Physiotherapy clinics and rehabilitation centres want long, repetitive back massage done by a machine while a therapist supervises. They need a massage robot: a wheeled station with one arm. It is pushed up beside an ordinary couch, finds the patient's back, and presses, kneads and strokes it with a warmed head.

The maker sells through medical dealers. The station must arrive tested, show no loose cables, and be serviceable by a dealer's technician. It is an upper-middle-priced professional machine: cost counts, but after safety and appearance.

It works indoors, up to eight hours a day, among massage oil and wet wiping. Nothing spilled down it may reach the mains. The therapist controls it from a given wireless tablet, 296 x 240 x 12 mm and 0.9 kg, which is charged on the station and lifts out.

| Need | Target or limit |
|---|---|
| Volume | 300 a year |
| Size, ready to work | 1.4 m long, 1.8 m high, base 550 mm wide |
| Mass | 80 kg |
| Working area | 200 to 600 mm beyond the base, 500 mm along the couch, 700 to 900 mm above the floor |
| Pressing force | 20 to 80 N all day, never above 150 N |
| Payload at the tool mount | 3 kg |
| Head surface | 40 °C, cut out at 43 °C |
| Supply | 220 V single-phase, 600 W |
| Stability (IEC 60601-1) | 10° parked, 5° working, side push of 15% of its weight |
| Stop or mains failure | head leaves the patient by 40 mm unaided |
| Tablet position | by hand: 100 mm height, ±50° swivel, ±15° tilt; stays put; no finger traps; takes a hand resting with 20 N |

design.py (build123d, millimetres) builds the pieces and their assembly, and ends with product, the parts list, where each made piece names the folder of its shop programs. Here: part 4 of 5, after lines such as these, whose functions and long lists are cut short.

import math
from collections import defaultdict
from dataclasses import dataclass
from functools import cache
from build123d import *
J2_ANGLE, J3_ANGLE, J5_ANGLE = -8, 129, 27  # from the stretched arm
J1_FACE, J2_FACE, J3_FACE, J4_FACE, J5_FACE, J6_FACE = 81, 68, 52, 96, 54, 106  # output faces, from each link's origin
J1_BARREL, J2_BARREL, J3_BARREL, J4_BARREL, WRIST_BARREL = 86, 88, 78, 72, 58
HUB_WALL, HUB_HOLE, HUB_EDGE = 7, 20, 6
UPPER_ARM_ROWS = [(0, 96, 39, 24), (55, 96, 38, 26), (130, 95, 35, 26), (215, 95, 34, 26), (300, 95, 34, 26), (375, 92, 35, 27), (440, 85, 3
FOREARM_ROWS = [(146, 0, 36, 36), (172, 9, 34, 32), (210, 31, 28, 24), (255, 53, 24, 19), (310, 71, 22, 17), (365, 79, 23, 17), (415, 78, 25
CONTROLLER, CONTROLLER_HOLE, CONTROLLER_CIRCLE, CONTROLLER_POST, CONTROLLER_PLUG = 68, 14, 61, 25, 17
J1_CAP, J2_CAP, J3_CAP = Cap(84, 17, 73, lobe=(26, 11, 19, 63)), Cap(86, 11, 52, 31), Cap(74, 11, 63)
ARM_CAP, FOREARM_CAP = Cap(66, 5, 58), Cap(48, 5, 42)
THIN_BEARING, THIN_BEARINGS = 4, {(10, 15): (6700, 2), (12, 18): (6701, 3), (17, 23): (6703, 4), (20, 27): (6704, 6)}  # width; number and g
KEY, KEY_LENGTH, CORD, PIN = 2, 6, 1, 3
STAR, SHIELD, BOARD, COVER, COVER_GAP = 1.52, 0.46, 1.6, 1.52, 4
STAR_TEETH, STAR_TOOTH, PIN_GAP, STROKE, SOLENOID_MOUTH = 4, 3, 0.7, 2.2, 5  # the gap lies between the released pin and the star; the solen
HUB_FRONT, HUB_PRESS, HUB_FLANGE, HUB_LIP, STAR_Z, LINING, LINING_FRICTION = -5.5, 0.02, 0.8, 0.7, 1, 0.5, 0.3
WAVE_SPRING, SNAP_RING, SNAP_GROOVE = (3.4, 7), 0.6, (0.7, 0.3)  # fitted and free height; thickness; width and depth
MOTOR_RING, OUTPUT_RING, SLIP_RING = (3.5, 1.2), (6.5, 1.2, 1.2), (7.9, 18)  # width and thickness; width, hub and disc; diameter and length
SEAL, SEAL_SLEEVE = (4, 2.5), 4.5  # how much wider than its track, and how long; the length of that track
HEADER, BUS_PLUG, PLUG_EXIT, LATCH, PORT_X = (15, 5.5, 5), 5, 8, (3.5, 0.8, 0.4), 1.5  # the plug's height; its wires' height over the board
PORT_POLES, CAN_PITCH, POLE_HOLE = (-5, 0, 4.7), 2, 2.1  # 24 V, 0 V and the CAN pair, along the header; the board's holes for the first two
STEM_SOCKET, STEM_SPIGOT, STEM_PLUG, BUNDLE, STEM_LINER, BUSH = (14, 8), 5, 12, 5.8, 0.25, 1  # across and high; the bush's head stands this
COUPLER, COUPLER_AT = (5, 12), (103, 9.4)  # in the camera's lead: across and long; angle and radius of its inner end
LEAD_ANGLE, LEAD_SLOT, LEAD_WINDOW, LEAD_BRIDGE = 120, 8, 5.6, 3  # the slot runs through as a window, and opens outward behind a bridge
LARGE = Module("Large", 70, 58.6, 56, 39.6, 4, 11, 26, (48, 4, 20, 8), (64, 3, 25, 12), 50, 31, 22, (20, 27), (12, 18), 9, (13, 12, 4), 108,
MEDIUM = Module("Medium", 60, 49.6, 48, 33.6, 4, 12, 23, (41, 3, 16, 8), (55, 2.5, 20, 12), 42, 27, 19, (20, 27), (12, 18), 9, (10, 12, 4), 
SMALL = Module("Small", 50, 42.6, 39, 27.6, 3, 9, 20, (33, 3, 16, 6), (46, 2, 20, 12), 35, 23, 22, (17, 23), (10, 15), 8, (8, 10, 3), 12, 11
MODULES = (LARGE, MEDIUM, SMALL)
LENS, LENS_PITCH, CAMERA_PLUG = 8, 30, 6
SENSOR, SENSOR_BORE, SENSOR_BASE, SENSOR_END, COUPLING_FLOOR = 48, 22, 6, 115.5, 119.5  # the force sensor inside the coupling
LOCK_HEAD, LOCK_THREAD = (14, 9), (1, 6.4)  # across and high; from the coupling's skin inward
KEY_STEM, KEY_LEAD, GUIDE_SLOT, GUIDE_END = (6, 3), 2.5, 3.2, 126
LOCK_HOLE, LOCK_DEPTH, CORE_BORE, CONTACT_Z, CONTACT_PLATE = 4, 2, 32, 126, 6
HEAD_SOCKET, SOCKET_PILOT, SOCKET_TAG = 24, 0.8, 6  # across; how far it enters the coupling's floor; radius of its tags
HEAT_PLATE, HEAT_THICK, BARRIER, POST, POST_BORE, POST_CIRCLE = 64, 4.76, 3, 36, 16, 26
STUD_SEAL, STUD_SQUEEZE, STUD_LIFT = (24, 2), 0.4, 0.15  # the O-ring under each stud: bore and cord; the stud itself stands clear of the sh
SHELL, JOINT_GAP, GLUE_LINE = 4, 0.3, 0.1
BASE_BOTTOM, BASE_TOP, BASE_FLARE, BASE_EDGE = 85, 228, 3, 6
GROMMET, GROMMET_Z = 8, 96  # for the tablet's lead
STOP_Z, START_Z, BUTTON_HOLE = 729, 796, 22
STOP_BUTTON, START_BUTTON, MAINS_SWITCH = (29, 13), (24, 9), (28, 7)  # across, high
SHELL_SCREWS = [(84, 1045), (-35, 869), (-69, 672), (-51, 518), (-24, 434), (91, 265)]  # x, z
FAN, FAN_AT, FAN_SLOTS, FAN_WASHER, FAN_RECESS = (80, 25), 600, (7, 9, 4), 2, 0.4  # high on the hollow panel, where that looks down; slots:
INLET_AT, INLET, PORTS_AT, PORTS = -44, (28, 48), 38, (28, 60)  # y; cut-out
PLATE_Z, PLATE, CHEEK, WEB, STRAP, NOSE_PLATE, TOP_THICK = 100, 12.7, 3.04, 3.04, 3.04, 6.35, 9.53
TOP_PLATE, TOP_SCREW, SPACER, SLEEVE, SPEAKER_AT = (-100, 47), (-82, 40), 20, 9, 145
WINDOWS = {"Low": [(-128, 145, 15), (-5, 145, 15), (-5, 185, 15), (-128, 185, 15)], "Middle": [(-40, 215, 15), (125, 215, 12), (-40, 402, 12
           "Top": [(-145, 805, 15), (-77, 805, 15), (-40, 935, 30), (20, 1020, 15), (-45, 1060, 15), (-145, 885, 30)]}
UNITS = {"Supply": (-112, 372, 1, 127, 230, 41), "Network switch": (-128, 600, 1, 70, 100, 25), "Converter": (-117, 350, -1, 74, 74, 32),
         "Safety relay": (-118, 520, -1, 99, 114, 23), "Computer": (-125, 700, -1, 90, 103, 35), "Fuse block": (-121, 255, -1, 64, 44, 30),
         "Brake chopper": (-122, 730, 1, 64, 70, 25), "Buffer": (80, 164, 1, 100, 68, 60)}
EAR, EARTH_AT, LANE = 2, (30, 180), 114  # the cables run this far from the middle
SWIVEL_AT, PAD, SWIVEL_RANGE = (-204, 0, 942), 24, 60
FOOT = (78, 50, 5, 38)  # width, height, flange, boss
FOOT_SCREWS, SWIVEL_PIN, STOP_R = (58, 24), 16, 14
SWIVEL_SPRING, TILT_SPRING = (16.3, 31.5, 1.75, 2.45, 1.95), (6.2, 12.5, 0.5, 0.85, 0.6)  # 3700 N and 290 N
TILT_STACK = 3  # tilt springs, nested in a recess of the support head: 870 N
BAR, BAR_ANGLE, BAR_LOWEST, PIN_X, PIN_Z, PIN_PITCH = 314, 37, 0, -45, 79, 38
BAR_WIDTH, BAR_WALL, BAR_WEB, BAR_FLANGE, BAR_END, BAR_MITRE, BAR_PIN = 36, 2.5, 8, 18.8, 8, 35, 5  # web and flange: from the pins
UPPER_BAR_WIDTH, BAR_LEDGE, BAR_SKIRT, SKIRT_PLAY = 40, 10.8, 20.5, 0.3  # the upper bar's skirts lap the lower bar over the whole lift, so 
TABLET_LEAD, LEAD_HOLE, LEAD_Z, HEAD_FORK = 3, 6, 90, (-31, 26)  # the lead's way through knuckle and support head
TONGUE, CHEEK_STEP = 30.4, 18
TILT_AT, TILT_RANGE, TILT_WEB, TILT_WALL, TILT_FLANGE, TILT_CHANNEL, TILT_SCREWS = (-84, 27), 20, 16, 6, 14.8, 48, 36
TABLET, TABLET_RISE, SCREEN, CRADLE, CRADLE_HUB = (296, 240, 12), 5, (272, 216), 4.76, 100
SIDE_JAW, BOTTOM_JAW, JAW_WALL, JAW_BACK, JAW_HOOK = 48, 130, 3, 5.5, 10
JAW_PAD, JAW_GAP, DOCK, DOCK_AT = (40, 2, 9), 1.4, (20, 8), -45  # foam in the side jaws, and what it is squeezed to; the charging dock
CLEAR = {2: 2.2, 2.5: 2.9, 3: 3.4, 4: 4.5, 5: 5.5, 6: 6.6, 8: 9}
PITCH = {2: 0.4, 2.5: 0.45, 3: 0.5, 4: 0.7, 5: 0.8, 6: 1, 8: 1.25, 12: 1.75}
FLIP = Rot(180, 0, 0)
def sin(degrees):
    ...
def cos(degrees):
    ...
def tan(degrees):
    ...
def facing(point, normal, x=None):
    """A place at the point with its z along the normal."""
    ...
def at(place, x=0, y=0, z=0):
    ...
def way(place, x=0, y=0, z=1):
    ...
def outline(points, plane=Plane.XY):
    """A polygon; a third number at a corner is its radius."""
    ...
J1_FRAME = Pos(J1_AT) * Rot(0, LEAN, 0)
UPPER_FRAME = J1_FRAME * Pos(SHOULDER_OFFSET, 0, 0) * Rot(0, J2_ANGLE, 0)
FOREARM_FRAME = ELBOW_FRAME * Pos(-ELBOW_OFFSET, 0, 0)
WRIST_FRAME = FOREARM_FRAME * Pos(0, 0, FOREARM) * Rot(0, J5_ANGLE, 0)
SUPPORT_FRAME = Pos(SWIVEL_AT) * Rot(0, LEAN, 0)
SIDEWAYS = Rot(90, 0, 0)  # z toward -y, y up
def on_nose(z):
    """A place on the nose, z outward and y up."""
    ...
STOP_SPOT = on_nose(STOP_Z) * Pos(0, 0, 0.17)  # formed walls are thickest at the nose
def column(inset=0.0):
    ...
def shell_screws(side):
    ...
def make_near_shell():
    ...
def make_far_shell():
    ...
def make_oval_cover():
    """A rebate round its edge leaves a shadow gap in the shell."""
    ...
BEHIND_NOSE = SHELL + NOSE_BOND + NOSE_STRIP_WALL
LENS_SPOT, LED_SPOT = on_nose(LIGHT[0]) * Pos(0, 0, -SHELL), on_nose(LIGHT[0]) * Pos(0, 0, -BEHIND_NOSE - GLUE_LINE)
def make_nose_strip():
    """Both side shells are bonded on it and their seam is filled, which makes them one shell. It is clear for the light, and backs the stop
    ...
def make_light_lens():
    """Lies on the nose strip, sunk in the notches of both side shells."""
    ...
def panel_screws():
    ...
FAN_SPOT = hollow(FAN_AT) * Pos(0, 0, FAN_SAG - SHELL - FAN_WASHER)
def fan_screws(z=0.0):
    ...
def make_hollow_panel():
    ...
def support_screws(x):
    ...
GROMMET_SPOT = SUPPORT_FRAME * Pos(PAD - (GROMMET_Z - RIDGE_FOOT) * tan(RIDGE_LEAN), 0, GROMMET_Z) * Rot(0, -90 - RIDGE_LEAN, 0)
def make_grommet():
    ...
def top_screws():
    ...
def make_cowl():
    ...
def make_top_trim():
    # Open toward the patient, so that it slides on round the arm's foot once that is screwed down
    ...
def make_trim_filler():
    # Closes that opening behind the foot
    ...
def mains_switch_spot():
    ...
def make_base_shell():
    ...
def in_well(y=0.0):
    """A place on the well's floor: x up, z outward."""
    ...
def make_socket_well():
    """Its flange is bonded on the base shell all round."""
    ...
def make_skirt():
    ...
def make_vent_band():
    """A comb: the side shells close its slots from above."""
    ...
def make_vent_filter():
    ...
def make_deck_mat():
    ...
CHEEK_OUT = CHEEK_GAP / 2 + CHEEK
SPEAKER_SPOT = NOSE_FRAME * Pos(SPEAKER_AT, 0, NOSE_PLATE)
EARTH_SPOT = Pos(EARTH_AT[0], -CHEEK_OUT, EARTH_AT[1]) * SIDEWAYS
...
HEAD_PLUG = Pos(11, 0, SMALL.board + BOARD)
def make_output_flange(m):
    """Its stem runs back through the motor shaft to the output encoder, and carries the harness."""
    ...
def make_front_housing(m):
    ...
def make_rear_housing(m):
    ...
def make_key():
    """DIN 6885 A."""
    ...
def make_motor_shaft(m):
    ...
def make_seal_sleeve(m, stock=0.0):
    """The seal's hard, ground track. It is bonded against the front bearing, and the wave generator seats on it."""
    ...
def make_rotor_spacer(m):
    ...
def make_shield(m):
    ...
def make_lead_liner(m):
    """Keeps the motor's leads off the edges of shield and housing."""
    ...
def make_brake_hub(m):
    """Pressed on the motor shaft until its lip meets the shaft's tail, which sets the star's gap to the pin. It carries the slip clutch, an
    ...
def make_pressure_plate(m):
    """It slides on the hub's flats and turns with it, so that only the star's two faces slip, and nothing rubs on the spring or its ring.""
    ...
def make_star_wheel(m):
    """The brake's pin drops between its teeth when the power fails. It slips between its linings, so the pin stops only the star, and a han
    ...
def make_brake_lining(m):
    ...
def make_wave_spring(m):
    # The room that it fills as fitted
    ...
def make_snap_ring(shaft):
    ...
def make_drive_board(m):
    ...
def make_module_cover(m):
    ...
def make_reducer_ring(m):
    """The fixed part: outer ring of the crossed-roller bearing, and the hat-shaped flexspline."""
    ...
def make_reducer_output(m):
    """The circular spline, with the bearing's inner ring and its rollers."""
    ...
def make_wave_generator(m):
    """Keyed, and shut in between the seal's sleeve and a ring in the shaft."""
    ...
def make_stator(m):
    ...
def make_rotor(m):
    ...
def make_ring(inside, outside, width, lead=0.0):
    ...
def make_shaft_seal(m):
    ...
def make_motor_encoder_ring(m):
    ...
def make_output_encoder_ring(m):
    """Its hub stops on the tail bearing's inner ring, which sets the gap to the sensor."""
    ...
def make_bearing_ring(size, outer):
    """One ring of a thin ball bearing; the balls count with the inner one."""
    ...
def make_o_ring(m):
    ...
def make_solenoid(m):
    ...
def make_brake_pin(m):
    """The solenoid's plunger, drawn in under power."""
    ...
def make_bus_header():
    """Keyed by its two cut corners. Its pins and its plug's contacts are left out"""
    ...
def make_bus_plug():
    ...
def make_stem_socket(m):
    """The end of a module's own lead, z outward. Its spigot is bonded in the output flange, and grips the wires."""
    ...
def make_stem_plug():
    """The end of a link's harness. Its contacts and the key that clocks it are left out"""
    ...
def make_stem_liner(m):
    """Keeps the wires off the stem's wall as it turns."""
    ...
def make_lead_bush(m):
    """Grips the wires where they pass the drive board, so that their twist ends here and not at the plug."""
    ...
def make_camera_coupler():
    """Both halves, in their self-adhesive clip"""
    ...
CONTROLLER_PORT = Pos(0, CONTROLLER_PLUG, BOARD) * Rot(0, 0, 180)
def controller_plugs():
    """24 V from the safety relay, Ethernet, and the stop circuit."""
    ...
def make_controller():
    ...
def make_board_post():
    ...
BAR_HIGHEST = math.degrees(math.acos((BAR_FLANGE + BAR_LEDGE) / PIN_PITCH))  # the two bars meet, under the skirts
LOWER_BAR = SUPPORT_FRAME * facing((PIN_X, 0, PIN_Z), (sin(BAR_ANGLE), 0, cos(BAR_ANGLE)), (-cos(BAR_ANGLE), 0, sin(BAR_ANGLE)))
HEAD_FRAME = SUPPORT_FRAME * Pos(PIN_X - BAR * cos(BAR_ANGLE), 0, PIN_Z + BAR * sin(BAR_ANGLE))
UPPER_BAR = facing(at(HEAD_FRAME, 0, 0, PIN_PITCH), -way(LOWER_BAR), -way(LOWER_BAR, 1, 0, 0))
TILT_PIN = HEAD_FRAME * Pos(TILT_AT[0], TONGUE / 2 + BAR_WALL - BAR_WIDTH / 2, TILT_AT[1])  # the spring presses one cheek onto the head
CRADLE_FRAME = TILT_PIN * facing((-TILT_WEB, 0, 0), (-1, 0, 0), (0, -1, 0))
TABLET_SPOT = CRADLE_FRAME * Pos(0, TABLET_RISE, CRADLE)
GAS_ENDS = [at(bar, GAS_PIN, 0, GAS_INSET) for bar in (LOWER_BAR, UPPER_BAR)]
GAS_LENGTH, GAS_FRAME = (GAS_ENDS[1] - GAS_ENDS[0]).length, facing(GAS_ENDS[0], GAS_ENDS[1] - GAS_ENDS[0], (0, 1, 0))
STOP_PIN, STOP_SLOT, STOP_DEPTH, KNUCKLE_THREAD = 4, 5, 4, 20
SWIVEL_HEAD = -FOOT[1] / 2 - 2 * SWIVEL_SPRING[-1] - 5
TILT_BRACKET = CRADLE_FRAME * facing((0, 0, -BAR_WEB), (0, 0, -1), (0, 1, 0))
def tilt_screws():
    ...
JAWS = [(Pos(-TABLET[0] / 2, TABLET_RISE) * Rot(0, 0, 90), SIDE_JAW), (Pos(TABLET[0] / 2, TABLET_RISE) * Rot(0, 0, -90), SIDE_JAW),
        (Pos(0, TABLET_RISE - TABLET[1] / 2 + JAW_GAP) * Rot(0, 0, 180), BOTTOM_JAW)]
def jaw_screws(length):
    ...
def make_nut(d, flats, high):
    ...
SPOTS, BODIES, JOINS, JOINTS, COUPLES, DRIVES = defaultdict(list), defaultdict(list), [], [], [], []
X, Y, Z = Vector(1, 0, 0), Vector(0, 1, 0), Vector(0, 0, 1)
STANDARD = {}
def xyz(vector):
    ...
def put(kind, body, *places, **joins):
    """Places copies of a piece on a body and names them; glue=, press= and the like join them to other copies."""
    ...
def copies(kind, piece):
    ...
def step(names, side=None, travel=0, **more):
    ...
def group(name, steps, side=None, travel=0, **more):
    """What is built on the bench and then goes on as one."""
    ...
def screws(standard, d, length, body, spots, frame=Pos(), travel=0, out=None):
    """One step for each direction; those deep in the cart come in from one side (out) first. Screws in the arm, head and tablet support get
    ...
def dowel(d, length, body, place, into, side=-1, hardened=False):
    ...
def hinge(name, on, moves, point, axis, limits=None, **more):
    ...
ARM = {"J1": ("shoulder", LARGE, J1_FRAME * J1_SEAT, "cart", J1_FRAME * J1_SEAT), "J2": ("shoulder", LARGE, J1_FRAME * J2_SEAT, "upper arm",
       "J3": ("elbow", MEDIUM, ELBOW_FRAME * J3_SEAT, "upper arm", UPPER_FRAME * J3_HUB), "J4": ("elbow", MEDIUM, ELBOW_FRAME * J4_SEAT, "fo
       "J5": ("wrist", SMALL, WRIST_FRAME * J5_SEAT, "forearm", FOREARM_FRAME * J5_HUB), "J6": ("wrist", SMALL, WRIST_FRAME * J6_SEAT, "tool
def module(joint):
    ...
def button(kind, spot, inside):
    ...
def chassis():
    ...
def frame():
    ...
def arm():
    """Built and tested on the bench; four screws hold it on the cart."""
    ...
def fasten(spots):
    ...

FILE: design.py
def shells():
    strip, outward = put("Nose strip", "cart", Pos()), way(LENS_SPOT)
    near, far = put("Near shell", "cart", Pos(), glue=strip), put("Far shell", "cart", Pos(), glue=strip)
    return [
        *group("shell", [step(strip), step(put("Light strip", "cart", LED_SPOT, glue=strip), -outward, 30), step(near, outward, 60), step(far, outward, 60),
                         step(put("Light lens", "cart", LENS_SPOT, glue=strip), outward, 30), step(put("Oval cover", "cart", Pos(), glue=near), -Y, 30),
                         *button("Stop button", STOP_SPOT, column(BEHIND_NOSE))], Z, 950),
        *fasten(shell_screws(-1) + shell_screws(1)),
        *group("cowl", [step(put("Cowl", "cart", Pos())), *button("Start button", on_nose(START_Z), column(SHELL)),
                        step(put("Grommet", "cart", GROMMET_SPOT, snap=["Cowl-1"]), way(GROMMET_SPOT), 20)], Z, 400),
        *screws("ISO10642", 5, 35, "cart", top_screws())]


def hollow_panel():
    """It goes on last, and comes off alone to reach the fuses, the terminals and the arm's plugs."""
    panel, behind, washers = put("Hollow panel", "cart", Pos()), -way(FAN_SPOT), -SHELL - FAN_WASHER
    fittings = [step(panel), *screws("ISO10642", 4, 35, "cart", fan_screws(-FAN_RECESS)), step(put("Fan washer", "cart", *fan_screws(washers)), behind, 40),
                step(put("Fan", "cart", FAN_SPOT), behind, 40), step(put("Nut M4", "cart", *[spot * FLIP for spot in fan_screws(washers - FAN[1])]), behind, 20)]
    return [*group("hollow panel", fittings, path=[[32, 0, 14], [260, 0, 0]]), *fasten(panel_screws()),
            step(put("Deck mat", "cart", Pos(0, 0, BASE_TOP), glue=["Base shell-1"]), Z, 20)]


def tablet_support():
    up, forward = way(SUPPORT_FRAME), way(CRADLE_FRAME)
    on = lambda z: SUPPORT_FRAME * Pos(0, 0, z)
    pin = lambda body, place, into, length=BAR_WIDTH: dowel(BAR_PIN, length, body, facing(place.position + Y * length / 2, -Y), into, 1)
    foot, knuckle, end = put("Support foot", "cart", SUPPORT_FRAME), put("Support knuckle", "knuckle", SUPPORT_FRAME), put("Support head", "support head", HEAD_FRAME)
    lower, upper = put("Support bar", "lower bar", LOWER_BAR), put("Upper support bar", "upper bar", UPPER_BAR)
    cylinder, rod = put("Gas cylinder", "gas cylinder", GAS_FRAME), put("Gas rod", "gas rod", GAS_FRAME * Pos(0, 0, GAS_LENGTH) * FLIP)
    bracket, cradle, tablet = put("Tilt bracket", "cradle", TILT_BRACKET), put("Cradle", "cradle", CRADLE_FRAME), put("Tablet", "tablet", TABLET_SPOT)
    upper_spring, lower_spring = put("Swivel spring", "cart", on(-FOOT[1] / 2) * FLIP), put("Swivel spring", "cart", on(SWIVEL_HEAD + 5))
    tilt_spring = put("Tilt spring", "cradle", *[HEAD_FRAME * Pos(TILT_AT[0], -TONGUE / 2, TILT_AT[1]) * SIDEWAYS * Pos(0, 0, k * TILT_SPRING[2]) for k in range(1 - TILT_STACK, 1)])
    steps = [
        step(foot), dowel(STOP_PIN, 12, "cart", SUPPORT_FRAME * Pos(STOP_R, 0, FOOT[1] / 2 - 8), foot, 1, hardened=True),
        step(put("Friction washer", "cart", on(FOOT[1] / 2)), up, 15), step(upper_spring, -up, 15), step(lower_spring, -up, 15),
        step(put("Swivel pin", "knuckle", SUPPORT_FRAME), -up, 70), step(knuckle, up, 20), *screws("ISO10642", 8, 70, "knuckle", [on(SWIVEL_HEAD) * FLIP]),
        step(lower, -way(LOWER_BAR), 30), pin("knuckle", LOWER_BAR, knuckle), step(end, way(LOWER_BAR), 40), pin("support head", HEAD_FRAME, end),
        step(cylinder + rod, way(LOWER_BAR), 40), pin("lower bar", GAS_FRAME, lower),
        step(upper, -way(UPPER_BAR), 40), pin("knuckle", UPPER_BAR * Pos(BAR, 0, 0), knuckle, UPPER_BAR_WIDTH),
        pin("support head", UPPER_BAR, end, UPPER_BAR_WIDTH), pin("upper bar", Pos(GAS_ENDS[1]), upper, UPPER_BAR_WIDTH),
        *[step([spring], -Y, 15) for spring in tilt_spring], step(bracket, forward, 40), *screws("ISO4762", 6, 45, "cradle", [TILT_PIN * Pos(0, -BAR_WIDTH / 2, 0) * SIDEWAYS]),
        step(put("Lock nut M6", "cradle", TILT_PIN * Pos(0, BAR_WIDTH / 2, 0) * SIDEWAYS * FLIP), Y, 20),
        step(cradle, forward, 15), *screws("ISO10642", 4, 10, "cradle", tilt_screws(), CRADLE_FRAME),
        step(put("Dock", "cradle", CRADLE_FRAME * Pos(0, DOCK_AT), glue=cradle), -forward, 15)]
    for place, length in JAWS:
        jaw, outward = put("Side jaw" if length == SIDE_JAW else "Bottom jaw", "cradle", CRADLE_FRAME * place), way(CRADLE_FRAME * place, 0, 1, 0)
        steps += [step(jaw, outward, 35), *screws("ISO7380", 4, 10, "cradle", jaw_screws(length), CRADLE_FRAME * place)]
        if length == SIDE_JAW:
            steps.append(step(put("Jaw pad", "cradle", CRADLE_FRAME * place * Pos(0, JAW_GAP, CRADLE + TABLET[2] / 2), glue=jaw), -outward, 20))
    lift_out, free = way(CRADLE_FRAME, 0, 1, 0), (TABLET[1] + SIDE_JAW) / 2 + 6
    steps += group("tablet", [step(tablet), step(put("Display", "tablet", TABLET_SPOT * Pos(0, 0, TABLET[2] - 2), glue=tablet), forward, 15)], lift_out, free)  # bought whole

    hinge("swivel", "cart", "knuckle", SUPPORT_FRAME.position, up, [-SWIVEL_RANGE, SWIVEL_RANGE], holds_by=lower_spring + ["Swivel pin-1"])
    hinge("lift", "knuckle", "lower bar", LOWER_BAR.position, Y, LIFT_RANGE, holds_by=cylinder + rod)
    hinge("head pin", "lower bar", "support head", HEAD_FRAME.position, Y)
    hinge("upper pin", "knuckle", "upper bar", at(UPPER_BAR, BAR), Y)
    hinge("gas pin", "lower bar", "gas cylinder", GAS_ENDS[0], Y)
    JOINTS.append({"name": "gas stroke", "type": "slide", "on": "gas cylinder", "moves": "gas rod", "at": xyz(GAS_ENDS[0]), "axis": xyz(way(GAS_FRAME))})
    hinge("tilt", "support head", "cradle", TILT_PIN.position, Y, [-TILT_RANGE, TILT_RANGE], holds_by=tilt_spring[:1] + end)  # set by the lock nut
    JOINTS.append({"name": "tablet", "type": "slide", "on": "cradle", "moves": "tablet", "at": xyz(TABLET_SPOT.position), "axis": xyz(lift_out), "range": [0, free],
                   "comes_out": True, "holds_by": ["Jaw pad-1"] + tablet})
    sleeves = put("Cowl sleeve", "cart", *support_screws(PAD + SHELL))  # the foot's screws clamp through these, not through the cowl
    return [step(sleeves, -way(SUPPORT_FRAME, 1, 0, 0), 15), *group("tablet support", steps, -way(SUPPORT_FRAME, 1, 0, 0), 80), *screws("ISO10642", 5, 35, "cart", support_screws(PAD - FOOT[2]), travel=60)]


# Each axis: the link before it, the link that it turns, its direction, and its range from the pose as drawn.
# Within these ranges the controller keeps the arm off the cart, and the head off the forearm.
# The track is narrow, so it also keeps the tool within 300 of the cart's middle plane, and backs off at 60 N across the cart (half of what tips it).
AXES = {"J1": ("cart", "shoulder", way(J1_FRAME), [-178, 178]),
        "J2": ("shoulder", "upper arm", Y, [-178 - J2_ANGLE, 178 - J2_ANGLE]),
        "J3": ("upper arm", "elbow", Y, [-145 - J3_ANGLE, 178 - J3_ANGLE]),
        "J4": ("elbow", "forearm", way(FOREARM_FRAME), [-178, 178]),
        "J5": ("forearm", "wrist", Y, [-178 - J5_ANGLE, 178 - J5_ANGLE]),
        "J6": ("wrist", "tool", way(WRIST_FRAME), [-360, 360])}
LIFT_RANGE = [BAR_LOWEST - BAR_ANGLE, round(BAR_HIGHEST - BAR_ANGLE, 1)]


# ================================================================ cables
WIRE, CAN_PAIR, CAMERA_LEAD, BEND = 2.2, 1.5, 2.4, 3.1  # 1.5 mm2 in ETFE; the bend's radius in diameters
BUS = [(WIRE, "red plastic"), (WIRE, "black plastic"), (CAN_PAIR, "yellow plastic")]  # 24 V, 0 V and CAN
STEM_LANE, STEM_TURN, RIM_GAP = 1.7, (180, 270, 0, 90), 3.75  # these and the camera's lead lie round a stem's axis; they pass a module's rim this far out
PHASES, PAIR = ["yellow plastic", "#2a9a4a plastic", "blue plastic"], ["red plastic", "black plastic"]
PHASE_LEAD = {LARGE: 2.2, MEDIUM: 1.8, SMALL: 1.5}


def cable(d, finish, corners, shift=Vector()):
    """A cable from corner to corner, each (body, point), with every corner rounded."""
    (first, start), (last, end) = corners[0], corners[-1]
    through = [(first, start, corners[1][1] - start)]
    for (_, a), (body, b), (_, c) in zip(corners, corners[1:], corners[2:]):
        u, v = (b - a).normalized(), (c - b).normalized()
        run = BEND * d * tan(u.get_angle(v) / 2)
        through += [(body, point, heading) for point, heading in ((b - u * run, u), (b + v * run, v))[run < 1:] if (point - through[-1][1]).length > 1]
    through = [p for p in through if (p[1] - end).length > 1] + [(last, end, end - corners[-2][1])]
    return {"d": d, "finish": finish, "through": [[body, xyz(point + shift), xyz(heading.normalized())] for body, point, heading in through]}


def harness(corners, spread, colours, d):
    return [cable(d, finish, corners, spread * (k - (len(colours) - 1) / 2)) for k, finish in enumerate(colours)]


def run(body, frame, *points):
    return [(body, at(frame, *point)) for point in points]


def over_board(joint, *points):
    """Corners as radius, angle and height over a drive board."""
    body, m, seat, *_ = module(joint)
    return run(body, seat, *[(r * cos(angle), r * sin(angle), m.board + BOARD + high) for r, angle, high in points])


def from_plug(body, place, k, *reach):
    """Where the k-th wire leaves a port's plug, and corners straight on from there."""
    return run(body, place, *[(PORT_POLES[k], y, PLUG_EXIT) for y in (HEADER[1] / 2, *reach)])


def over_rim(joint, k):
    body, m, seat, *_ = module(joint)
    return from_plug(body, seat * port(m, False), k, m.body / 2 + RIM_GAP - m.port)


def in_lane(joint, k, *places):
    """Points of the k-th lane of a stem that turn with the output, this far from its face."""
    _, _, seat, output, _ = module(joint)
    return run(output, seat * Rot(0, 0, STEM_TURN[k]), *[(STEM_LANE, 0, z) for z in places])


def down_stem(joint, k, high=PLUG_EXIT):
    """From over the board, through its bush, to the back of the socket in the output flange."""
    return over_board(joint, *[(STEM_LANE, STEM_TURN[k], z) for z in (high, -BOARD)]) + in_lane(joint, k, STEM_SPIGOT)


def from_hub(joint, k, beyond):
    return in_lane(joint, k, -STEM_SOCKET[1] - STEM_PLUG, -beyond)


def level(corner, other, axis):
    """The corner, moved along the axis until it is level with the other."""
    return corner[0], corner[1] + axis * (other[1] - corner[1]).dot(axis)


def arm_cables():
    """Each runs from plug to plug, and none passes more than one stem."""
    up, tool, beside = way(J1_FRAME), way(WRIST_FRAME), lambda k: 4 * (k - 1.5)
    shoulder = lambda a, b: [*a, level(a[-1], b[-1], up), level(b[-1], a[-1], Y), *b[::-1]]
    elbow = lambda a, b: [*a, level(a[-1], b[-1], Y), *b[::-1]]
    wires = []
    for k, (d, finish) in enumerate([*BUS, (CAMERA_LEAD, "grey plastic")]):
        upper_arm = run("upper arm", UPPER_FRAME, *[(beside(k), y, z) for z, y, *_ in UPPER_ARM_ROWS[-3:-1]])
        forearm = run("forearm", FOREARM_FRAME, *[(beside(k), y, z) for z, y, *_ in FOREARM_ROWS[1:-1]])
        leads = [from_hub("J2", k, 28) + upper_arm + from_hub("J3", k, 33)[::-1], from_hub("J4", k, 50) + forearm + from_hub("J5", k, 28)[::-1]]
        if k < len(BUS):
            foot, j5, j6 = from_hub("J1", k, HUB_WALL + CONTROLLER_POST + BOARD + PLUG_EXIT), over_rim("J5", k)[0], over_rim("J6", k)[0]
            leads += [foot + from_plug("cart", CONTROLLER_SPOT * CONTROLLER_PORT, k), shoulder(over_rim("J1", k), over_rim("J2", k)), elbow(over_rim("J3", k), over_rim("J4", k)), [j5, level(j5, j6, tool), j6]]
            leads += [from_plug(body, seat * port(m, True), k) + down_stem(joint, k) for joint in list(ARM)[:-1] for body, m, seat, *_ in [module(joint)]]
        else:
            (angle, inner), high = COUPLER_AT, HEADER[2] + BUS_PLUG + COUPLER[0] / 2
            onward = lambda joint: over_board(joint, (inner + COUPLER[1], angle, high), (module(joint)[1].body / 2 + RIM_GAP + 1, angle, high))
            leads += [to_terminal("Computer", 0) + run("cart", Pos(), (-50, -LANE, 940), (-15, -30, 995)) + from_hub("J1", k, 105)[::-1],
                      *[over_board(joint, (inner, angle, high)) + down_stem(joint, k, high) for joint in ("J1", "J3")],
                      shoulder(onward("J1"), over_board("J2", (34.5, 133, PLUG_EXIT))) + down_stem("J2", k),
                      elbow(onward("J3"), over_board("J4", (30, angle, high))) + down_stem("J4", k, high),
                      run("wrist", WRIST_FRAME * CAMERA_BACK, (0, 0, 0), (0, 0, -8)) + down_stem("J5", k, 7)]
        wires += [cable(d, finish, corners) for corners in leads]
    for body, m, seat, *_ in map(module, ARM):
        slot, inner, outer = seat * Rot(0, 0, LEAD_ANGLE), m.stator / 2 - 2.2, m.tie_circle / 2
        wires += harness(run(body, slot, (inner, 0, m.motor + m.stack), (inner, 0, m.split), (outer, 0, m.wall - 1), (outer, 0, m.board)), way(slot, 0, PHASE_LEAD[m] + 0.05, 0), PHASES, PHASE_LEAD[m])
        wires += harness(run(body, seat, (outer, 0, m.wall), (outer, 0, m.board)), way(seat, 0, 1.6, 0), PAIR, 0.8)
    in_head = lambda *points, place=Pos(): run("tool", WRIST_FRAME * place, *points)
    pair = lambda corners, apart: harness(corners, apart, PAIR, 1)
    plate, to_heater = CONTACT_Z + CONTACT_PLATE, WRIST_FRAME * HEATER_LEAD
    capsule, across_stem = J6_FACE - SMALL.stem_end + SLIP_RING[1], way(WRIST_FRAME, 0, 1.3, 0)
    wires += harness(run("wrist", module("J6")[2] * HEAD_PLUG, (0, 0, 0), (0, 0, 9)) + over_board("J6", (0, 0, 9), (0, 0, 0)), across_stem, [*PHASES, "red plastic"], 1.2)  # twisted pairs, on each side of the slip ring
    wires += harness(in_head((0, 0, capsule), (0, 0, SOCKET_BACK)), across_stem, PHASES, 1.2)
    wires.append(cable(CAN_PAIR, "red plastic", in_head((2, 0, capsule), (2, 0, J6_FACE + 5), (SENSOR_BORE / 2, 0, J6_FACE + 5))))
    wires += pair(in_head((0, 0, SOCKET_TAG - WRIST_BARREL / 2), (0, 0, 0.5 - KEY_STEM[1]), place=KEY_SPOT), way(WRIST_FRAME * KEY_SPOT, 0, 1.1, 0))
    wires += pair(in_head((LAMP_SPOT.position.Z - plate, 0, -21), (0, 0, -21), (0, 0, -10), place=LAMP_SPOT), way(WRIST_FRAME * LAMP_SPOT, 0, 1.1, 0))
    for k in (-0.6, 0.6):  # the foil's pair and the thermistor's
        wires += pair(in_head((HEATER_LEAD.position.Z - plate, 0, k - POST / 2), (-k, 0, k - POST / 2), (-k, 0, 7 + k), place=HEATER_LEAD) + in_head((25 + k, 0, 4), place=HEATER_SPOT), way(to_heater, 0, 1.1, 0))
    return wires


def to_terminal(name, k, lane=None):
    """From a unit's k-th terminal straight out to the lane that runs up its side of the frame."""
    *_, side, _, high, deep = UNITS[name]
    return run("cart", unit_frame(name), *[(11 * (k - 2), 8 - high / 2, z) for z in (deep - 8, (lane or LANE) - CHEEK_OUT)])


def behind(spot, depth, straight=22, x=0, y=0):
    return run("cart", spot, (x, y, -depth), (x, y, -depth - straight))


def tablet_lead():
    """Through the cowl's grommet and the knuckle, up between the two bars, and in a slack loop to the dock."""
    return [*run("cart", GROMMET_SPOT, (0, 0, -20), (0, 0, 11)), *run("knuckle", SUPPORT_FRAME, (PIN_X + 8, 0, LEAD_Z)),
            *run("lower bar", LOWER_BAR, (30, 0, 15), (55, 11.5, 15), (BAR - 65, 11.5, 15), (BAR - 30, 0, 15)),
            *run("support head", HEAD_FRAME, (-4, 0, 19), (-28, 0, 12), (-42, 0, -42)), *run("cradle", CRADLE_FRAME, *[(0, DOCK_AT - low, -DOCK[1] - back) for low, back in ((24, 18), (0, 18), (0, 0))])]

# Mains: 220 V from the inlet (two fuses T 6.3 A) through the two-pole switch to the supply; earth to the stud on the near cheek and on to the supply.
# 24 V, 25 A from the supply to the fuse block: 15 A slow through the buffer and the safety relay to the arm, 7.5 A to the converter, 2 A to the tablet's dock, 1 A to fan and light strip.
# The controller holds the arm to 200 W (8.3 A) on average, and never lets it draw more than the buffer's 15 A. The brake chopper, behind the relay, takes what the arm feeds back.
# 12 V, 10 A from the converter: to the computer and the network switch. The computer feeds the camera (GMSL, powered over its coaxial lead) and, by USB, the speaker.
# The stop button's two break contacts drop the relay. Its two instant contacts go straight to the controller's stop plug: the controller stops the stroke and draws the head 50 back along its axis;
# 0.5 s later the contactor cuts drives and heater, and the brakes' pins drop in. The start button resets the relay. The computer has no part in this.
# The relay's coil returns through two transistors on the controller, so that its watchdog or its 150 N trip drops the relay too. The buffer's 1 A output keeps the controller awake.
# If the mains fail or the arm's fuse blows, the buffer (1500 J) carries relay and arm, and its contact tells the controller, which draws the head 50 back (100 J) and sets the brakes.
# For the half minute that the rest lasts, the teach key frees the arm to be led by hand. Dead, it holds: lifting it takes 260 N at the wrist, so the cart is rolled away.
# The controller takes the relay's 24 V on an XT30 plug, and Ethernet. The bus runs from it from drive board to drive board: 24 V and 0 V in 1.5 mm2 (15 A, 30 A for a minute) and the CAN pair.
# That pair ends in 120 ohm at both ends: on the controller, and in the force sensor.
# Each module has its own lead through its stem, gripped at both ends: by the socket in its output flange, and by the bush in its board. Every plug is keyed and latched.
# Each drive board feeds its motor (three phases: 11, 5.7 and 2.6 A rated), and carries the encoders' sensors: one for the motor, and one for each track of the output.
# It gives its brake's solenoid 1 A for 50 ms, while the motor jogs the star off the pin, and then holds it at 15% duty (0.5 W).
# J6's board reaches the tool through the slip ring, behind a 1 A fuse: 24 V and CAN to the force sensor, by which the controller holds the set force and backs off at 150 N;
# and through the head's socket the heater (held at 40 C, cut out at 43), its thermistor, the lamp and the teach key.
# A cable of several cores, or a twisted pair, is drawn as one; the ties that lace the cart's cables into a loom on each side are left out
def cables():
    via = lambda *points: run("cart", Pos(), *points)
    link = lambda d, finish, start, *middle, end: cable(d, finish, start + via(*middle) + end[::-1])
    inlet, switch, earth = in_well(INLET_AT), mains_switch_spot(), run("cart", EARTH_SPOT, (0, 9, 1), (0, 9, 14))
    supply, black, grey, green = lambda k, lane=135: to_terminal("Supply", k, lane), "black rubber", "grey plastic", "#7fae2a plastic"
    fuse = lambda k, lane=135: to_terminal("Fuse block", k, lane)
    plug = lambda k, y=0: run("cart", CONTROLLER_SPOT * controller_plugs()[k], (0, y, 0), (0, y, 70))
    return [
        link(5, black, behind(inlet, 34, 20), (176, -100, 195), (110, -100, 190), end=behind(switch, 30, 40, 0, 4)),
        link(5, black, behind(switch, 30, 40, 0, -4), (-20, -110, 160), (-20, 135, 160), end=supply(4)),
        link(2.6, green, behind(inlet, 34, 30, 9, 14), (166, -76, 204), (60, -76, 204), end=earth),
        link(2.6, green, earth, (-32, -74, 175), (-32, 120, 175), end=supply(3, 120)),
        link(6, black, supply(2), (-70, 135, 165), (-70, -150, 165), end=fuse(2, 150)),
        link(6, black, fuse(0, 145), (-50, -145, 156), (-50, 145, 156), end=to_terminal("Buffer", 4, 145)),
        link(6, black, to_terminal("Buffer", 0, 160), (-86, 160, 156), (-86, -160, 156), (-100, -160, 300), end=to_terminal("Safety relay", 0, 135)),
        link(3.5, grey, to_terminal("Buffer", 2, 128), (20, 128, 260), (-70, 128, 520), (-84, 105, 800), (-86, 100, 890), (-86, 10, 890), end=plug(2, -2)),
        link(4, black, fuse(3, 125), end=to_terminal("Converter", 2, 125)),
        link(2.6, black, fuse(1, 100), (-66, -104, 420), (-72, -104, 700), (-66, -92, 915), (-50, -30, 950), end=behind(FAN_SPOT, FAN[1], 12)),
        link(2.6, black, fuse(1, 105), (-215, -100, 262), end=behind(LED_SPOT, 2, 25, 0, 20)),
        link(6, black, to_terminal("Safety relay", 3, 128), (-112, -122, 835), (-112, 122, 835), end=to_terminal("Brake chopper", 2, 122)),
        link(3.5, grey, to_terminal("Safety relay", 2), (-86, -LANE, 640), (-86, -112, 900), (-86, -14, 900), end=plug(2, 2)),
        link(6, black, to_terminal("Safety relay", 4, 125), (-98, -125, 835), (-98, 0, 880), end=plug(0)),
        link(3.5, black, to_terminal("Converter", 0), end=to_terminal("Computer", 1)),
        link(3.5, black, to_terminal("Converter", 1), (-100, -LANE, 172), (-100, 120, 172), (-165, 120, 300), end=to_terminal("Network switch", 4)),
        link(4, grey, to_terminal("Computer", 2), (-112, -LANE, 815), (-112, LANE, 815), end=to_terminal("Network switch", 2)),
        link(4, grey, to_terminal("Network switch", 0), (-75, LANE, 900), (-75, 22, 900), end=plug(1)),
        link(4, grey, to_terminal("Network switch", 1), (-30, LANE, 420), (22, LANE, 290), (22, 40, 290), (130, 40, 195), end=behind(in_well(PORTS_AT), 26, 22, 0, -12)),
        link(5, grey, to_terminal("Computer", 4), (-40, -LANE, 420), (10, -LANE, 300), (10, 22, 300), end=behind(in_well(PORTS_AT), 26, 80, 0, 16)),
        link(3.5, grey, to_terminal("Safety relay", 1), (-203, -85, 600), end=behind(STOP_SPOT, 30, 14)),
        link(3.5, grey, to_terminal("Safety relay", 2, 100), (-168, -108, 620), (-184, -80, 790), (-194, -72, 812), (-194, -20, 812), end=behind(on_nose(START_Z), 30, 12)),
        link(2.6, black, to_terminal("Computer", 3, 106), (-70, -106, 940), (-70, -30, 985), end=run("cart", SPEAKER_SPOT, (-15, 0, 5), (-77, 0, 12), (-77, 0, -30))),
        link(TABLET_LEAD, "white plastic", fuse(4, 142), (-78, -132, 640), (-72, -98, 925), (-80, -20, 960), end=(run("cart", SUPPORT_FRAME, (62, -12, 76), (36, -6, 80)) + tablet_lead())[::-1]),
        *arm_cables()]


# ================================================================ pieces
WHITE, DARK, PAINTED, SILVER, FRAME_COAT = "white plastic", "#333333 plastic", "white paint", "aluminium", "dark grey paint"
ALLOY, STEEL = "aluminium 6061-T6", "mild steel S235"
sized = lambda *kinds: [f"{m.name} {kind}" for m in MODULES for kind in kinds]
MADE = [
    ("ABS", WHITE, ["Near shell", "Far shell", "Hollow panel", "Cowl", "Base shell", "Camera housing", "Socket well"]),
    ("ABS", DARK, ["Skirt", "Vent band", "Top trim", "Trim filler"]),
    ("TPU", DARK, ["J1 cap", "J2 cap", "J3 cap", "Arm cap", "Forearm cap"]),
    ("ABS", "#d2d2d2 plastic", ["Oval cover"]),
    ("PC-ABS", WHITE, ["Upper head shell", "Lower head shell"]),
    ("PETG", "clear", ["Nose strip"]),
    ("acrylic", "#10e010 plastic", ["Light lens"]),
    ("acrylic", "#202024 plastic", ["Camera window"]),
    ("acetal (POM)", WHITE, ["Heat barrier"]),
    ("rubber", "black rubber", ["Deck mat"]),
    ("silicone", "black rubber", ["Forearm band", "Wrist ring", "Pitch ring"]),
    (STEEL, FRAME_COAT, ["Base plate", "Counterweight", "Cheek", "Sole bar", "Web", "Top plate", "Nose plate", "Spacer", *[f"Strap {k + 1}" for k in range(len(SHELL_SCREWS))]]),
    ("aluminium A356", PAINTED, ["Shoulder", "Upper arm", "Elbow", "Forearm", "Wrist"]),
    (ALLOY, PAINTED, ["Arm foot", "Forearm socket", "Head core", "Support knuckle"]),
    (ALLOY, FRAME_COAT, ["Support head"]),
    (ALLOY, SILVER, ["Pillar", "Coupling", "Heat plate", "Stud", "Cradle", *sized("front housing", "rear housing", "rotor spacer", "module cover")]),
    ("aluminium 7075-T6", SILVER, sized("output flange", "motor shaft")),
    ("aluminium 6063-T6", SILVER, ["Support foot", "Support bar", "Upper support bar", "Tilt bracket"]),
    ("aluminium 6063-T6", PAINTED, ["Side jaw", "Bottom jaw"]),
    ("stainless steel 303", "stainless steel", ["Lock screw", "Swivel pin"]),
    ("stainless steel 430", "stainless steel", sized("shield")),
    ("stainless spring steel 301", "stainless steel", [*sized("star wheel"), "Pressure plate 20", "Pressure plate 17"]),
    ("steel C45", "blackened steel", ["Brake hub 20", "Brake hub 17"]),
    ("bearing steel 100Cr6", "steel", ["Seal sleeve 20", "Seal sleeve 17"]),
    ("FR4", "green plastic", ["Controller", *sized("drive board")])]


def thread(d, spot, start, end, male=False, pitch=None):
    return {"male": male, "d": d, "pitch": pitch or PITCH[d], "from": xyz(at(spot, 0, 0, start)), "to": xyz(at(spot, 0, 0, end))}


def bought(name, material, finish, grams, *threads):
    return {"bought": name, "material": material, "finish": finish, "grams": grams, **({"threads": list(threads)} if threads else {})}


def disc_spring(inside, outside, thick, free, fitted):
    return bought(f"disc spring DIN 2093, {inside} x {outside} x {thick}, {free} high when free", "spring steel", "blackened steel", round((outside ** 2 - inside ** 2) * thick / 162, 1))


SOLENOID_FORCE = {LARGE: (1.2, 0.3), MEDIUM: (0.9, 0.3), SMALL: (0.45, 0.15)}  # its spring throws the pin home within the 4 ms between two teeth at full speed


def module_parts(m):
    reducer = f"strain wave reducer {m.d} mm, {m.ratio}:1, hollow hat type with crossed-roller bearing"
    motor = f"frameless torque motor {m.stator} x {m.stack}, 24 V {m.watts} W"
    d, length, pin = m.solenoid
    pull, spring = SOLENOID_FORCE[m]
    solenoid = f"pull solenoid {d} x {length} with a sprung, hardened {pin} mm pin, 24 V 24 ohm; pulls {pull} N for 50 ms at {STROKE} mm against its {spring} N spring, holds at 15% duty"
    ring, output, cam, stator, rotor, coil, plunger = m.grams
    parts = {
        f"{m.name} reducer ring": bought(reducer, "steel", "steel", ring),
        f"{m.name} reducer output": bought(reducer, "steel", "steel", output, *[thread(m.output_screws[1], spot, 0, -11) for spot in output_screws(m, m.flange)]),
        f"{m.name} wave generator": bought(reducer, "steel", "steel", cam),
        f"{m.name} stator": bought(motor, "steel", "copper", stator),
        f"{m.name} rotor": bought(motor, "steel", "blackened steel", rotor),
        f"{m.name} O-ring": {"bought": f"ORING {m.spline - 1.6 * CORD:.0f}x{CORD}"},
        f"{m.name} lead liner": bought("insulating sleeve, polyester, 0.2 wall", "PET", WHITE, 0.05),
        f"{m.name} brake solenoid": bought(solenoid, "steel", "steel", coil),
        f"{m.name} brake pin": bought(solenoid, "steel", "steel", plunger),
        f"{m.name} stem liner": bought(f"polyamide cable sleeve, {STEM_LINER} wall", "PA6", WHITE, 0.5),
        f"Stem socket {m.bore}": bought(f"round latching socket {STEM_SOCKET[0]} mm with cable clamp for a bore of {m.bore}: 2 x 15 A, a pair and a coaxial contact, 24 V", "PA6", "black plastic", 3),
        f"Lead bush {m.bore}": bought(f"strain relief bush, a cable clamp for a {BUNDLE} bundle in a {m.bore + 1} hole", "rubber", "black rubber", 0.3),
        f"Generator ring {m.shaft[0]}": bought(f"spiral retaining ring for a {m.shaft[0]} shaft, {SNAP_RING} thick", "spring steel", "steel", 0.4),
        f"Shaft seal {m.sleeve}": bought(f"PTFE shaft seal {m.sleeve} x {m.sleeve + SEAL[0]} x {SEAL[1]}, backed by an NBR O-ring", "PTFE", "#6b4a2b plastic", 1),
        f"Brake lining {m.shaft[0]}": bought(f"phenolic friction washer {m.sleeve} x {m.clutch} x {LINING}", "bakelite", "black plastic", 0.1),
        f"{m.name} wave spring": bought(f"wave spring {m.sleeve} x {m.clutch}, {WAVE_SPRING[1]} high when free, {m.spring} N at {WAVE_SPRING[0]}", "spring steel", "steel", 1),
        f"Snap ring {m.shaft[0]}": bought(f"spiral retaining ring for a {m.sleeve} shaft, {SNAP_RING} thick", "spring steel", "steel", 0.5),
        # Both rings have many poles on a steel back, so that neither's field reaches the other's sensor. The motor's ring has the rotor's 14.
        f"Motor encoder ring {m.shaft[0]}": bought(f"magnetic encoder ring {m.clutch} x {m.clutch + 2 * MOTOR_RING[0]:.0f} x {MOTOR_RING[1]}, 14 poles", "ferrite", "blackened steel", 2),
        f"Output encoder ring {m.stem[0]}": bought(f"absolute nonius encoder ring {m.stem[0]} x {m.stem[0] + 2 * OUTPUT_RING[0]:.0f}, two tracks of 32 and 30 poles on a steel hub", "steel", "blackened steel", 2.5)}
    for size in (m.shaft, m.stem):
        number, grams = THIN_BEARINGS[size]
        parts |= {f"Bearing {size[0]}x{size[1]} {ring}": bought(f"ball bearing {number}-2RS, {size[0]} x {size[1]} x {THIN_BEARING}", "steel", "steel", grams / 2) for ring in ("outer", "inner")}
    return parts


def pieces():
    castor, gas = "twin-wheel swivel castor 75 mm with brake, M12 stem", "gas spring 15/6, 110 N, with a friction piston that holds 220 N"
    panel_thread = thread(BUTTON_HOLE, Pos(), 0, -16, True, 1)
    slip_ring = f"capsule slip ring {SLIP_RING[0]} x {SLIP_RING[1]}, eight ways, 24 V 1 A"
    made = {name: {"folder": name.lower().replace(" ", "_"), "material": material, "finish": finish} for material, finish, names in MADE for name in names}
    made["Lock screw"]["threads"] = [thread(5, Pos(), -LOCK_THREAD[1], -LOCK_THREAD[0], True)]
    made["Coupling"]["threads"] = [thread(5, LOCK_SPOT, 0, -7), thread(3, GUIDE_SPOT, 0, -7)]
    guards = {f"{window} edge guard": bought(f"edge guard for {CHEEK:.0f} mm plate, self-adhesive, {length:.0f} long", "rubber", "black rubber", round(length / 50))
              for window, corners in WINDOWS.items() for length in [outline(corners).face().outer_wire().length]}
    return made | STANDARD | guards | {name: part for m in MODULES for name, part in module_parts(m).items()} | {
        "Key": bought(f"parallel key DIN 6885 A {KEY} x {KEY} x {KEY_LENGTH}", "steel", "steel", 0.2),
        "Bus header": bought("keyed board header with a latch: 2 x 15 A and a pair, 24 V", "PA6", "black plastic", 1.2),
        "Bus plug": bought("right-angle latching plug: 2 x 15 A and a pair, 24 V", "PA6", "yellow plastic", 1.6),
        "Stem plug": bought(f"round latching plug {STEM_SOCKET[0]} mm with cable clamp: 2 x 15 A, a pair and a coaxial contact, 24 V", "PA6", "yellow plastic", 4),
        "Camera coupler": bought("locking coaxial plug and jack, 50 ohm, in a self-adhesive clip", "brass", "brass", 1.5),
        "Board spacer": bought(f"spacer sleeve 2.2 x 3.6 x {COVER_GAP}", "brass", "brass", 0.2),
        "Board post": bought(f"hexagon standoff M3 x {CONTROLLER_POST}, male-female", "brass", "brass", 4, thread(3, Pos(), 0, -5, True), thread(3, Pos(0, 0, CONTROLLER_POST), 0, -8)),
        "Castor stem": bought(castor, "steel", "zinc steel", 35, thread(12, Pos(0, 0, PLATE_Z), 0, 12, True)),
        "Castor fork": bought(castor, "PA6", DARK, 110),
        "Castor wheels": bought(castor, "PA6", DARK, 150),
        "Supply": bought("medical power supply 230 V to 24 V 600 W", "aluminium", SILVER, 1500),
        "Converter": bought("DC converter 24 V to 12 V 120 W", "aluminium", SILVER, 280),
        "Safety relay": bought("safety relay 24 V, two channels, with two instant contacts and a 30 A contactor delayed by 0.5 s", "PA6", "yellow plastic", 260),
        "Fuse block": bought("fuse block 32 V 30 A with four blade fuses: 15, 7.5, 2 and 1 A", "PA6", "black plastic", 60),
        "Brake chopper": bought("shunt regulator 24 V 50 W, set to 26 V, with 4700 uF", "aluminium", SILVER, 150),
        "Buffer": bought("supercapacitor buffer 24 V 15 A, 1500 J, with a contact for lost input and a fused 1 A output", "aluminium", SILVER, 500),
        "Computer": bought("vision computer 90 x 103 x 35 with a GMSL camera input, 12 V 30 W", "aluminium", "black paint", 420),
        "Network switch": bought("Ethernet switch with wireless access point, 12 V 5 W", "steel", "black paint", 220),
        "Speaker": bought("USB loudspeaker 50 mm with its own amplifier, 3 W", "steel", "black plastic", 60),
        "Fan": bought("fan 80 x 25, 24 V 2 W", "PBT-GF30", "black plastic", 85),
        "Fan washer": bought(f"rubber washer 4 x 8 x {FAN_WASHER}", "rubber", "black rubber", 0.1),
        "Mains inlet": bought("mains inlet IEC 60320 C14 with filter and two fuses T 6.3 A, 250 V", "PA6", "black plastic", 60),
        "Data ports": bought("panel socket block: RJ45, USB 3.0, HDMI", "PA6", "black plastic", 40),
        "Mains switch": bought("mains switch 22 mm, two poles, 250 V 10 A", "PA6", DARK, 30, panel_thread),
        "Start button": bought("push button 22 mm, green, 24 V", "PA6", "#2a9a4a plastic", 25, panel_thread),
        "Stop button": bought("emergency stop button 22 mm, two break contacts, 24 V", "PA6", "#c8242c plastic", 35, panel_thread),
        "Button nut": bought("ring nut M22 x 1", "PA6", "black plastic", 2, thread(BUTTON_HOLE, Pos(), 0, -5, False, 1)),
        "Earth tag": bought("toothed earth tag M5", "brass", "brass", 0.9),
        "Light strip": bought("LED strip, green, 24 V 4 W", "FR4", "#10e010 plastic", 12),
        "Vent filter": bought("filter foam strip 30 x 5, 20 ppi", "foam", "black rubber", 3),
        "Camera": bought(f"stereo depth and infrared camera, GMSL on a round {CAMERA_PLUG} mm coaxial plug, 12 V 3 W", "aluminium", PAINTED, 85, *[thread(3, CAMERA_BACK.inverse() * spot, 0, -5) for spot in camera_screws()]),
        "Force sensor": bought(f"six-axis force and torque sensor {SENSOR} mm, 500 N and 20 N m, with overload stops to 100 N m, hollow, CAN FD with its terminator, 24 V 1 W", "stainless steel", "stainless steel", 90, *[thread(3, spot, 0, -5) for spot in sensor_screws(SENSOR_END)]),
        "Slip ring": bought(slip_ring, "PA6", "black plastic", 2),
        "Slip ring shaft": bought(slip_ring, "PA6", "black plastic", 1),
        "Teach key": bought("push key with a curved pad, 24 V", "PA6", "#9a9a9a plastic", 3),
        "Head socket": bought(f"spring-pin socket {HEAD_SOCKET} mm, five poles and two solder tags on its back, 24 V 2 A", "PA6", "black plastic", 5),
        "Stud seal": {"bought": f"ORING {STUD_SEAL[0]}x{STUD_SEAL[1]}", "material": "rubber FKM"},
        "Contact plate": bought("contact plate 32 mm with five gilt rings, 24 V 2 A", "PA6", "black plastic", 6),
        "Head lamp": bought("indicator lamp 6 mm, 24 V", "stainless steel", "#b4b4b4 plastic", 2),
        "Heater": bought("foil heater 24 V 15 W with thermistor and 43 C thermal cut-out", "silicone", "#c8642c plastic", 4),
        "Tablet": bought("touch tablet 14 inch with battery, wireless, charged at 24 V 1.5 A by two contacts on its back", "aluminium", "#c4c4c4 paint", 700),
        "Dock": bought(f"charging socket {DOCK[0]} mm with two sprung pins, 24 V 2 A", "PA6", "black plastic", 6),
        "Jaw pad": bought(f"self-adhesive foam pad {JAW_PAD[0]} x {JAW_PAD[2]} x {JAW_PAD[1]}", "foam", "black rubber", 0.2),
        "Grommet": bought(f"cable grommet for a {TABLET_LEAD} mm lead in an {GROMMET} mm hole", "silicone", WHITE, 0.4),
        "Display": bought("cover glass of the touch tablet", "glass", "#1ea5ff plastic", 170),
        "Gas cylinder": bought(gas, "steel", "black paint", 95),
        "Gas rod": bought(gas, "steel", "chrome", 35),
        "Friction washer": bought("phenolic friction washer 16 x 23 x 1", "bakelite", "black plastic", 0.3),
        "Swivel spring": disc_spring(*SWIVEL_SPRING),
        "Tilt spring": disc_spring(*TILT_SPRING),
        "Cowl sleeve": bought(f"spacer sleeve {CLEAR[5]} x {SLEEVE} x {SHELL}", "steel", "zinc steel", 1.3),
        "Nut M4": {"bought": "ISO4032 M4"},
        "Lock nut M6": {"bought": "ISO7040 M6"},
        "Nut M3": {"bought": "ISO4032 M3"}}


if __name__ == "__main__":
    order = [*chassis(), *frame(), *shells(), *arm(), *tablet_support(), *hollow_panel()]
    assembly = Compound(children=[
        *copies("Base plate", make_base_plate()),  # Base plate
        *copies("Counterweight", make_counterweight()),  # Counterweight
        *copies("Castor stem", make_castor_stem()),  # Castor stem
        *copies("Castor fork", make_castor_fork()),  # Castor fork
        *copies("Castor wheels", make_castor_wheels()),  # Castor wheels
        *copies("Base shell", make_base_shell()),  # Base shell
        *copies("Vent band", make_vent_band()),  # Vent band
        *copies("Pillar", make_pillar()),  # Pillar
        *copies("Skirt", make_skirt()),  # Skirt
        *copies("Vent filter", make_vent_filter()),  # Vent filter
        *copies("Mains switch", make_button(*MAINS_SWITCH)),  # Mains switch
        *copies("Button nut", make_button_nut()),  # Button nut
        *copies("Cheek", make_cheek()),  # Cheek
        *copies("Top plate", make_top_plate()),  # Top plate
        *copies("Nose plate", make_nose_plate()),  # Nose plate
        *copies("Sole bar", make_sole_bar()),  # Sole bar
        *copies("Web", make_web()),  # Web
        *copies("Strap 1", make_strap(0)),  # Strap 1
        *copies("Strap 2", make_strap(1)),  # Strap 2
        *copies("Strap 3", make_strap(2)),  # Strap 3
        *copies("Strap 4", make_strap(3)),  # Strap 4
        *copies("Strap 5", make_strap(4)),  # Strap 5
        *copies("Strap 6", make_strap(5)),  # Strap 6
        *copies("Spacer", make_spacer()),  # Spacer
        *copies("Speaker", make_speaker()),  # Speaker
        *copies("Low edge guard", make_edge_guard("Low")),  # Low edge guard
        *copies("Middle edge guard", make_edge_guard("Middle")),  # Middle edge guard
        *copies("Top edge guard", make_edge_guard("Top")),  # Top edge guard
        *copies("Supply", make_unit("Supply")),  # Supply
        *copies("Network switch", make_unit("Network switch")),  # Network switch
        *copies("Converter", make_unit("Converter")),  # Converter
        *copies("Safety relay", make_unit("Safety relay")),  # Safety relay
        *copies("Computer", make_unit("Computer")),  # Computer
        *copies("Fuse block", make_unit("Fuse block")),  # Fuse block
        *copies("Brake chopper", make_unit("Brake chopper")),  # Brake chopper
        *copies("Buffer", make_unit("Buffer")),  # Buffer
        *copies("Earth tag", make_earth_tag()),  # Earth tag
        *copies("Cowl", make_cowl()),  # Cowl
        *copies("Grommet", make_grommet()),  # Grommet
        *copies("Start button", make_button(*START_BUTTON)),  # Start button
        *copies("Shoulder", make_shoulder()),  # Shoulder
        *copies("Arm foot", make_arm_foot()),  # Arm foot
        *copies("Top trim", make_top_trim()),  # Top trim
        *copies("Trim filler", make_trim_filler()),  # Trim filler
        *copies("Large front housing", make_front_housing(LARGE)),  # Large front housing
        *copies("Large rear housing", make_rear_housing(LARGE)),  # Large rear housing
        *copies("Bearing 20x27 outer", make_bearing_ring(LARGE.shaft, True)),  # Bearing 20x27 outer
        *copies("Bearing 20x27 inner", make_bearing_ring(LARGE.shaft, False)),  # Bearing 20x27 inner
        *copies("Large motor shaft", make_motor_shaft(LARGE)),  # Large motor shaft
        *copies("Bearing 12x18 outer", make_bearing_ring(LARGE.stem, True)),  # Bearing 12x18 outer
        *copies("Bearing 12x18 inner", make_bearing_ring(LARGE.stem, False)),  # Bearing 12x18 inner
        *copies("Large output flange", make_output_flange(LARGE)),  # Large output flange
        *copies("Large stator", make_stator(LARGE)),  # Large stator
        *copies("Large rotor", make_rotor(LARGE)),  # Large rotor
        *copies("Large reducer ring", make_reducer_ring(LARGE)),  # Large reducer ring
        *copies("Large reducer output", make_reducer_output(LARGE)),  # Large reducer output
        *copies("Large wave generator", make_wave_generator(LARGE)),  # Large wave generator
        *copies("Large star wheel", make_star_wheel(LARGE)),  # Large star wheel
        *copies("Large wave spring", make_wave_spring(LARGE)),  # Large wave spring
        *copies("Brake hub 20", make_brake_hub(LARGE)),  # Brake hub 20
        *copies("Brake lining 20", make_brake_lining(LARGE)),  # Brake lining 20
        *copies("Pressure plate 20", make_pressure_plate(LARGE)),  # Pressure plate 20
        *copies("Snap ring 20", make_snap_ring(LARGE.sleeve)),  # Snap ring 20
        *copies("Generator ring 20", make_snap_ring(LARGE.shaft[0])),  # Generator ring 20
        *copies("Large brake solenoid", make_solenoid(LARGE)),  # Large brake solenoid
        *copies("Large brake pin", make_brake_pin(LARGE)),  # Large brake pin
        *copies("Shaft seal 22", make_shaft_seal(LARGE)),  # Shaft seal 22
        *copies("Seal sleeve 20", make_seal_sleeve(LARGE)),  # Seal sleeve 20
        *copies("Key", make_key()),  # Key
        *copies("Large rotor spacer", make_rotor_spacer(LARGE)),  # Large rotor spacer
        *copies("Large shield", make_shield(LARGE)),  # Large shield
        *copies("Large lead liner", make_lead_liner(LARGE)),  # Large lead liner
        *copies("Motor encoder ring 20", make_motor_encoder_ring(LARGE)),  # Motor encoder ring 20
        *copies("Large O-ring", make_o_ring(LARGE)),  # Large O-ring
        *copies("Output encoder ring 12", make_output_encoder_ring(LARGE)),  # Output encoder ring 12
        *copies("Large drive board", make_drive_board(LARGE)),  # Large drive board
        *copies("Board spacer", make_ring(CLEAR[2], 3.6, COVER_GAP)),  # Board spacer
        *copies("Large module cover", make_module_cover(LARGE)),  # Large module cover
        *copies("Bus header", make_bus_header()),  # Bus header
        *copies("Bus plug", make_bus_plug()),  # Bus plug
        *copies("Large stem liner", make_stem_liner(LARGE)),  # Large stem liner
        *copies("Stem socket 9", make_stem_socket(LARGE)),  # Stem socket 9
        *copies("Lead bush 9", make_lead_bush(LARGE)),  # Lead bush 9
        *copies("Stem plug", make_stem_plug()),  # Stem plug
        *copies("Camera coupler", make_camera_coupler()),  # Camera coupler
        *copies("J1 cap", make_cap(J1_CAP)),  # J1 cap
        *copies("J2 cap", make_cap(J2_CAP)),  # J2 cap
        *copies("Board post", make_board_post()),  # Board post
        *copies("Controller", make_controller()),  # Controller
        *copies("Near shell", make_near_shell()),  # Near shell
        *copies("Nose strip", make_nose_strip()),  # Nose strip
        *copies("Hollow panel", make_hollow_panel()),  # Hollow panel
        *copies("Light lens", make_light_lens()),  # Light lens
        *copies("Fan", make_fan()),  # Fan
        *copies("Fan washer", make_ring(4.2, 8, FAN_WASHER)),  # Fan washer
        *copies("Nut M4", make_nut(4, 7, 3.2)),  # Nut M4
        *copies("Socket well", make_socket_well()),  # Socket well
        *copies("Mains inlet", make_socket(INLET, [(6, 19, 25)], 34)),  # Mains inlet
        *copies("Data ports", make_socket(PORTS, [(-19, 13, 15), (0, 6, 13), (18, 6, 15)], 26)),  # Data ports
        *copies("Nut M3", make_nut(3, 5.5, 2.4)),  # Nut M3
        *copies("Light strip", make_led_strip()),  # Light strip
        *copies("Oval cover", make_oval_cover()),  # Oval cover
        *copies("Far shell", make_far_shell()),  # Far shell
        *copies("Stop button", make_button(*STOP_BUTTON)),  # Stop button
        *copies("Deck mat", make_deck_mat()),  # Deck mat
        *copies("Upper arm", make_upper_arm()),  # Upper arm
        *copies("Elbow", make_elbow()),  # Elbow
        *copies("Wrist", make_wrist()),  # Wrist
        *copies("Forearm", make_forearm()),  # Forearm
        *copies("Camera housing", make_camera_housing()),  # Camera housing
        *copies("Camera", make_camera()),  # Camera
        *copies("Medium front housing", make_front_housing(MEDIUM)),  # Medium front housing
        *copies("Medium rear housing", make_rear_housing(MEDIUM)),  # Medium rear housing
        *copies("Medium motor shaft", make_motor_shaft(MEDIUM)),  # Medium motor shaft
        *copies("Medium output flange", make_output_flange(MEDIUM)),  # Medium output flange
        *copies("Medium stator", make_stator(MEDIUM)),  # Medium stator
        *copies("Medium rotor", make_rotor(MEDIUM)),  # Medium rotor
        *copies("Medium reducer ring", make_reducer_ring(MEDIUM)),  # Medium reducer ring
        *copies("Medium reducer output", make_reducer_output(MEDIUM)),  # Medium reducer output
        *copies("Medium wave generator", make_wave_generator(MEDIUM)),  # Medium wave generator
        *copies("Medium star wheel", make_star_wheel(MEDIUM)),  # Medium star wheel
        *copies("Medium wave spring", make_wave_spring(MEDIUM)),  # Medium wave spring
        *copies("Medium brake solenoid", make_solenoid(MEDIUM)),  # Medium brake solenoid
        *copies("Medium brake pin", make_brake_pin(MEDIUM)),  # Medium brake pin
        *copies("Medium rotor spacer", make_rotor_spacer(MEDIUM)),  # Medium rotor spacer
        *copies("Medium shield", make_shield(MEDIUM)),  # Medium shield
        *copies("Medium lead liner", make_lead_liner(MEDIUM)),  # Medium lead liner
        *copies("Medium O-ring", make_o_ring(MEDIUM)),  # Medium O-ring
        *copies("Medium drive board", make_drive_board(MEDIUM)),  # Medium drive board
        *copies("Medium module cover", make_module_cover(MEDIUM)),  # Medium module cover
        *copies("Medium stem liner", make_stem_liner(MEDIUM)),  # Medium stem liner
        *copies("J3 cap", make_cap(J3_CAP)),  # J3 cap
        *copies("Forearm socket", make_forearm_socket()),  # Forearm socket
        *copies("Arm cap", make_cap(ARM_CAP)),  # Arm cap
        *copies("Forearm band", make_forearm_band()),  # Forearm band
        *copies("Small front housing", make_front_housing(SMALL)),  # Small front housing
        *copies("Small rear housing", make_rear_housing(SMALL)),  # Small rear housing
        *copies("Bearing 17x23 outer", make_bearing_ring(SMALL.shaft, True)),  # Bearing 17x23 outer
        *copies("Bearing 17x23 inner", make_bearing_ring(SMALL.shaft, False)),  # Bearing 17x23 inner
        *copies("Small motor shaft", make_motor_shaft(SMALL)),  # Small motor shaft
        *copies("Bearing 10x15 outer", make_bearing_ring(SMALL.stem, True)),  # Bearing 10x15 outer
        *copies("Bearing 10x15 inner", make_bearing_ring(SMALL.stem, False)),  # Bearing 10x15 inner
        *copies("Small output flange", make_output_flange(SMALL)),  # Small output flange
        *copies("Small stator", make_stator(SMALL)),  # Small stator
        *copies("Small rotor", make_rotor(SMALL)),  # Small rotor
        *copies("Small reducer ring", make_reducer_ring(SMALL)),  # Small reducer ring
        *copies("Small reducer output", make_reducer_output(SMALL)),  # Small reducer output
        *copies("Small wave generator", make_wave_generator(SMALL)),  # Small wave generator
        *copies("Small star wheel", make_star_wheel(SMALL)),  # Small star wheel
        *copies("Small wave spring", make_wave_spring(SMALL)),  # Small wave spring
        *copies("Brake hub 17", make_brake_hub(SMALL)),  # Brake hub 17
        *copies("Brake lining 17", make_brake_lining(SMALL)),  # Brake lining 17
        *copies("Pressure plate 17", make_pressure_plate(SMALL)),  # Pressure plate 17
        *copies("Snap ring 17", make_snap_ring(SMALL.sleeve)),  # Snap ring 17
        *copies("Generator ring 17", make_snap_ring(SMALL.shaft[0])),  # Generator ring 17
        *copies("Small brake solenoid", make_solenoid(SMALL)),  # Small brake solenoid
        *copies("Small brake pin", make_brake_pin(SMALL)),  # Small brake pin
        *copies("Shaft seal 19", make_shaft_seal(SMALL)),  # Shaft seal 19
        *copies("Seal sleeve 17", make_seal_sleeve(SMALL)),  # Seal sleeve 17
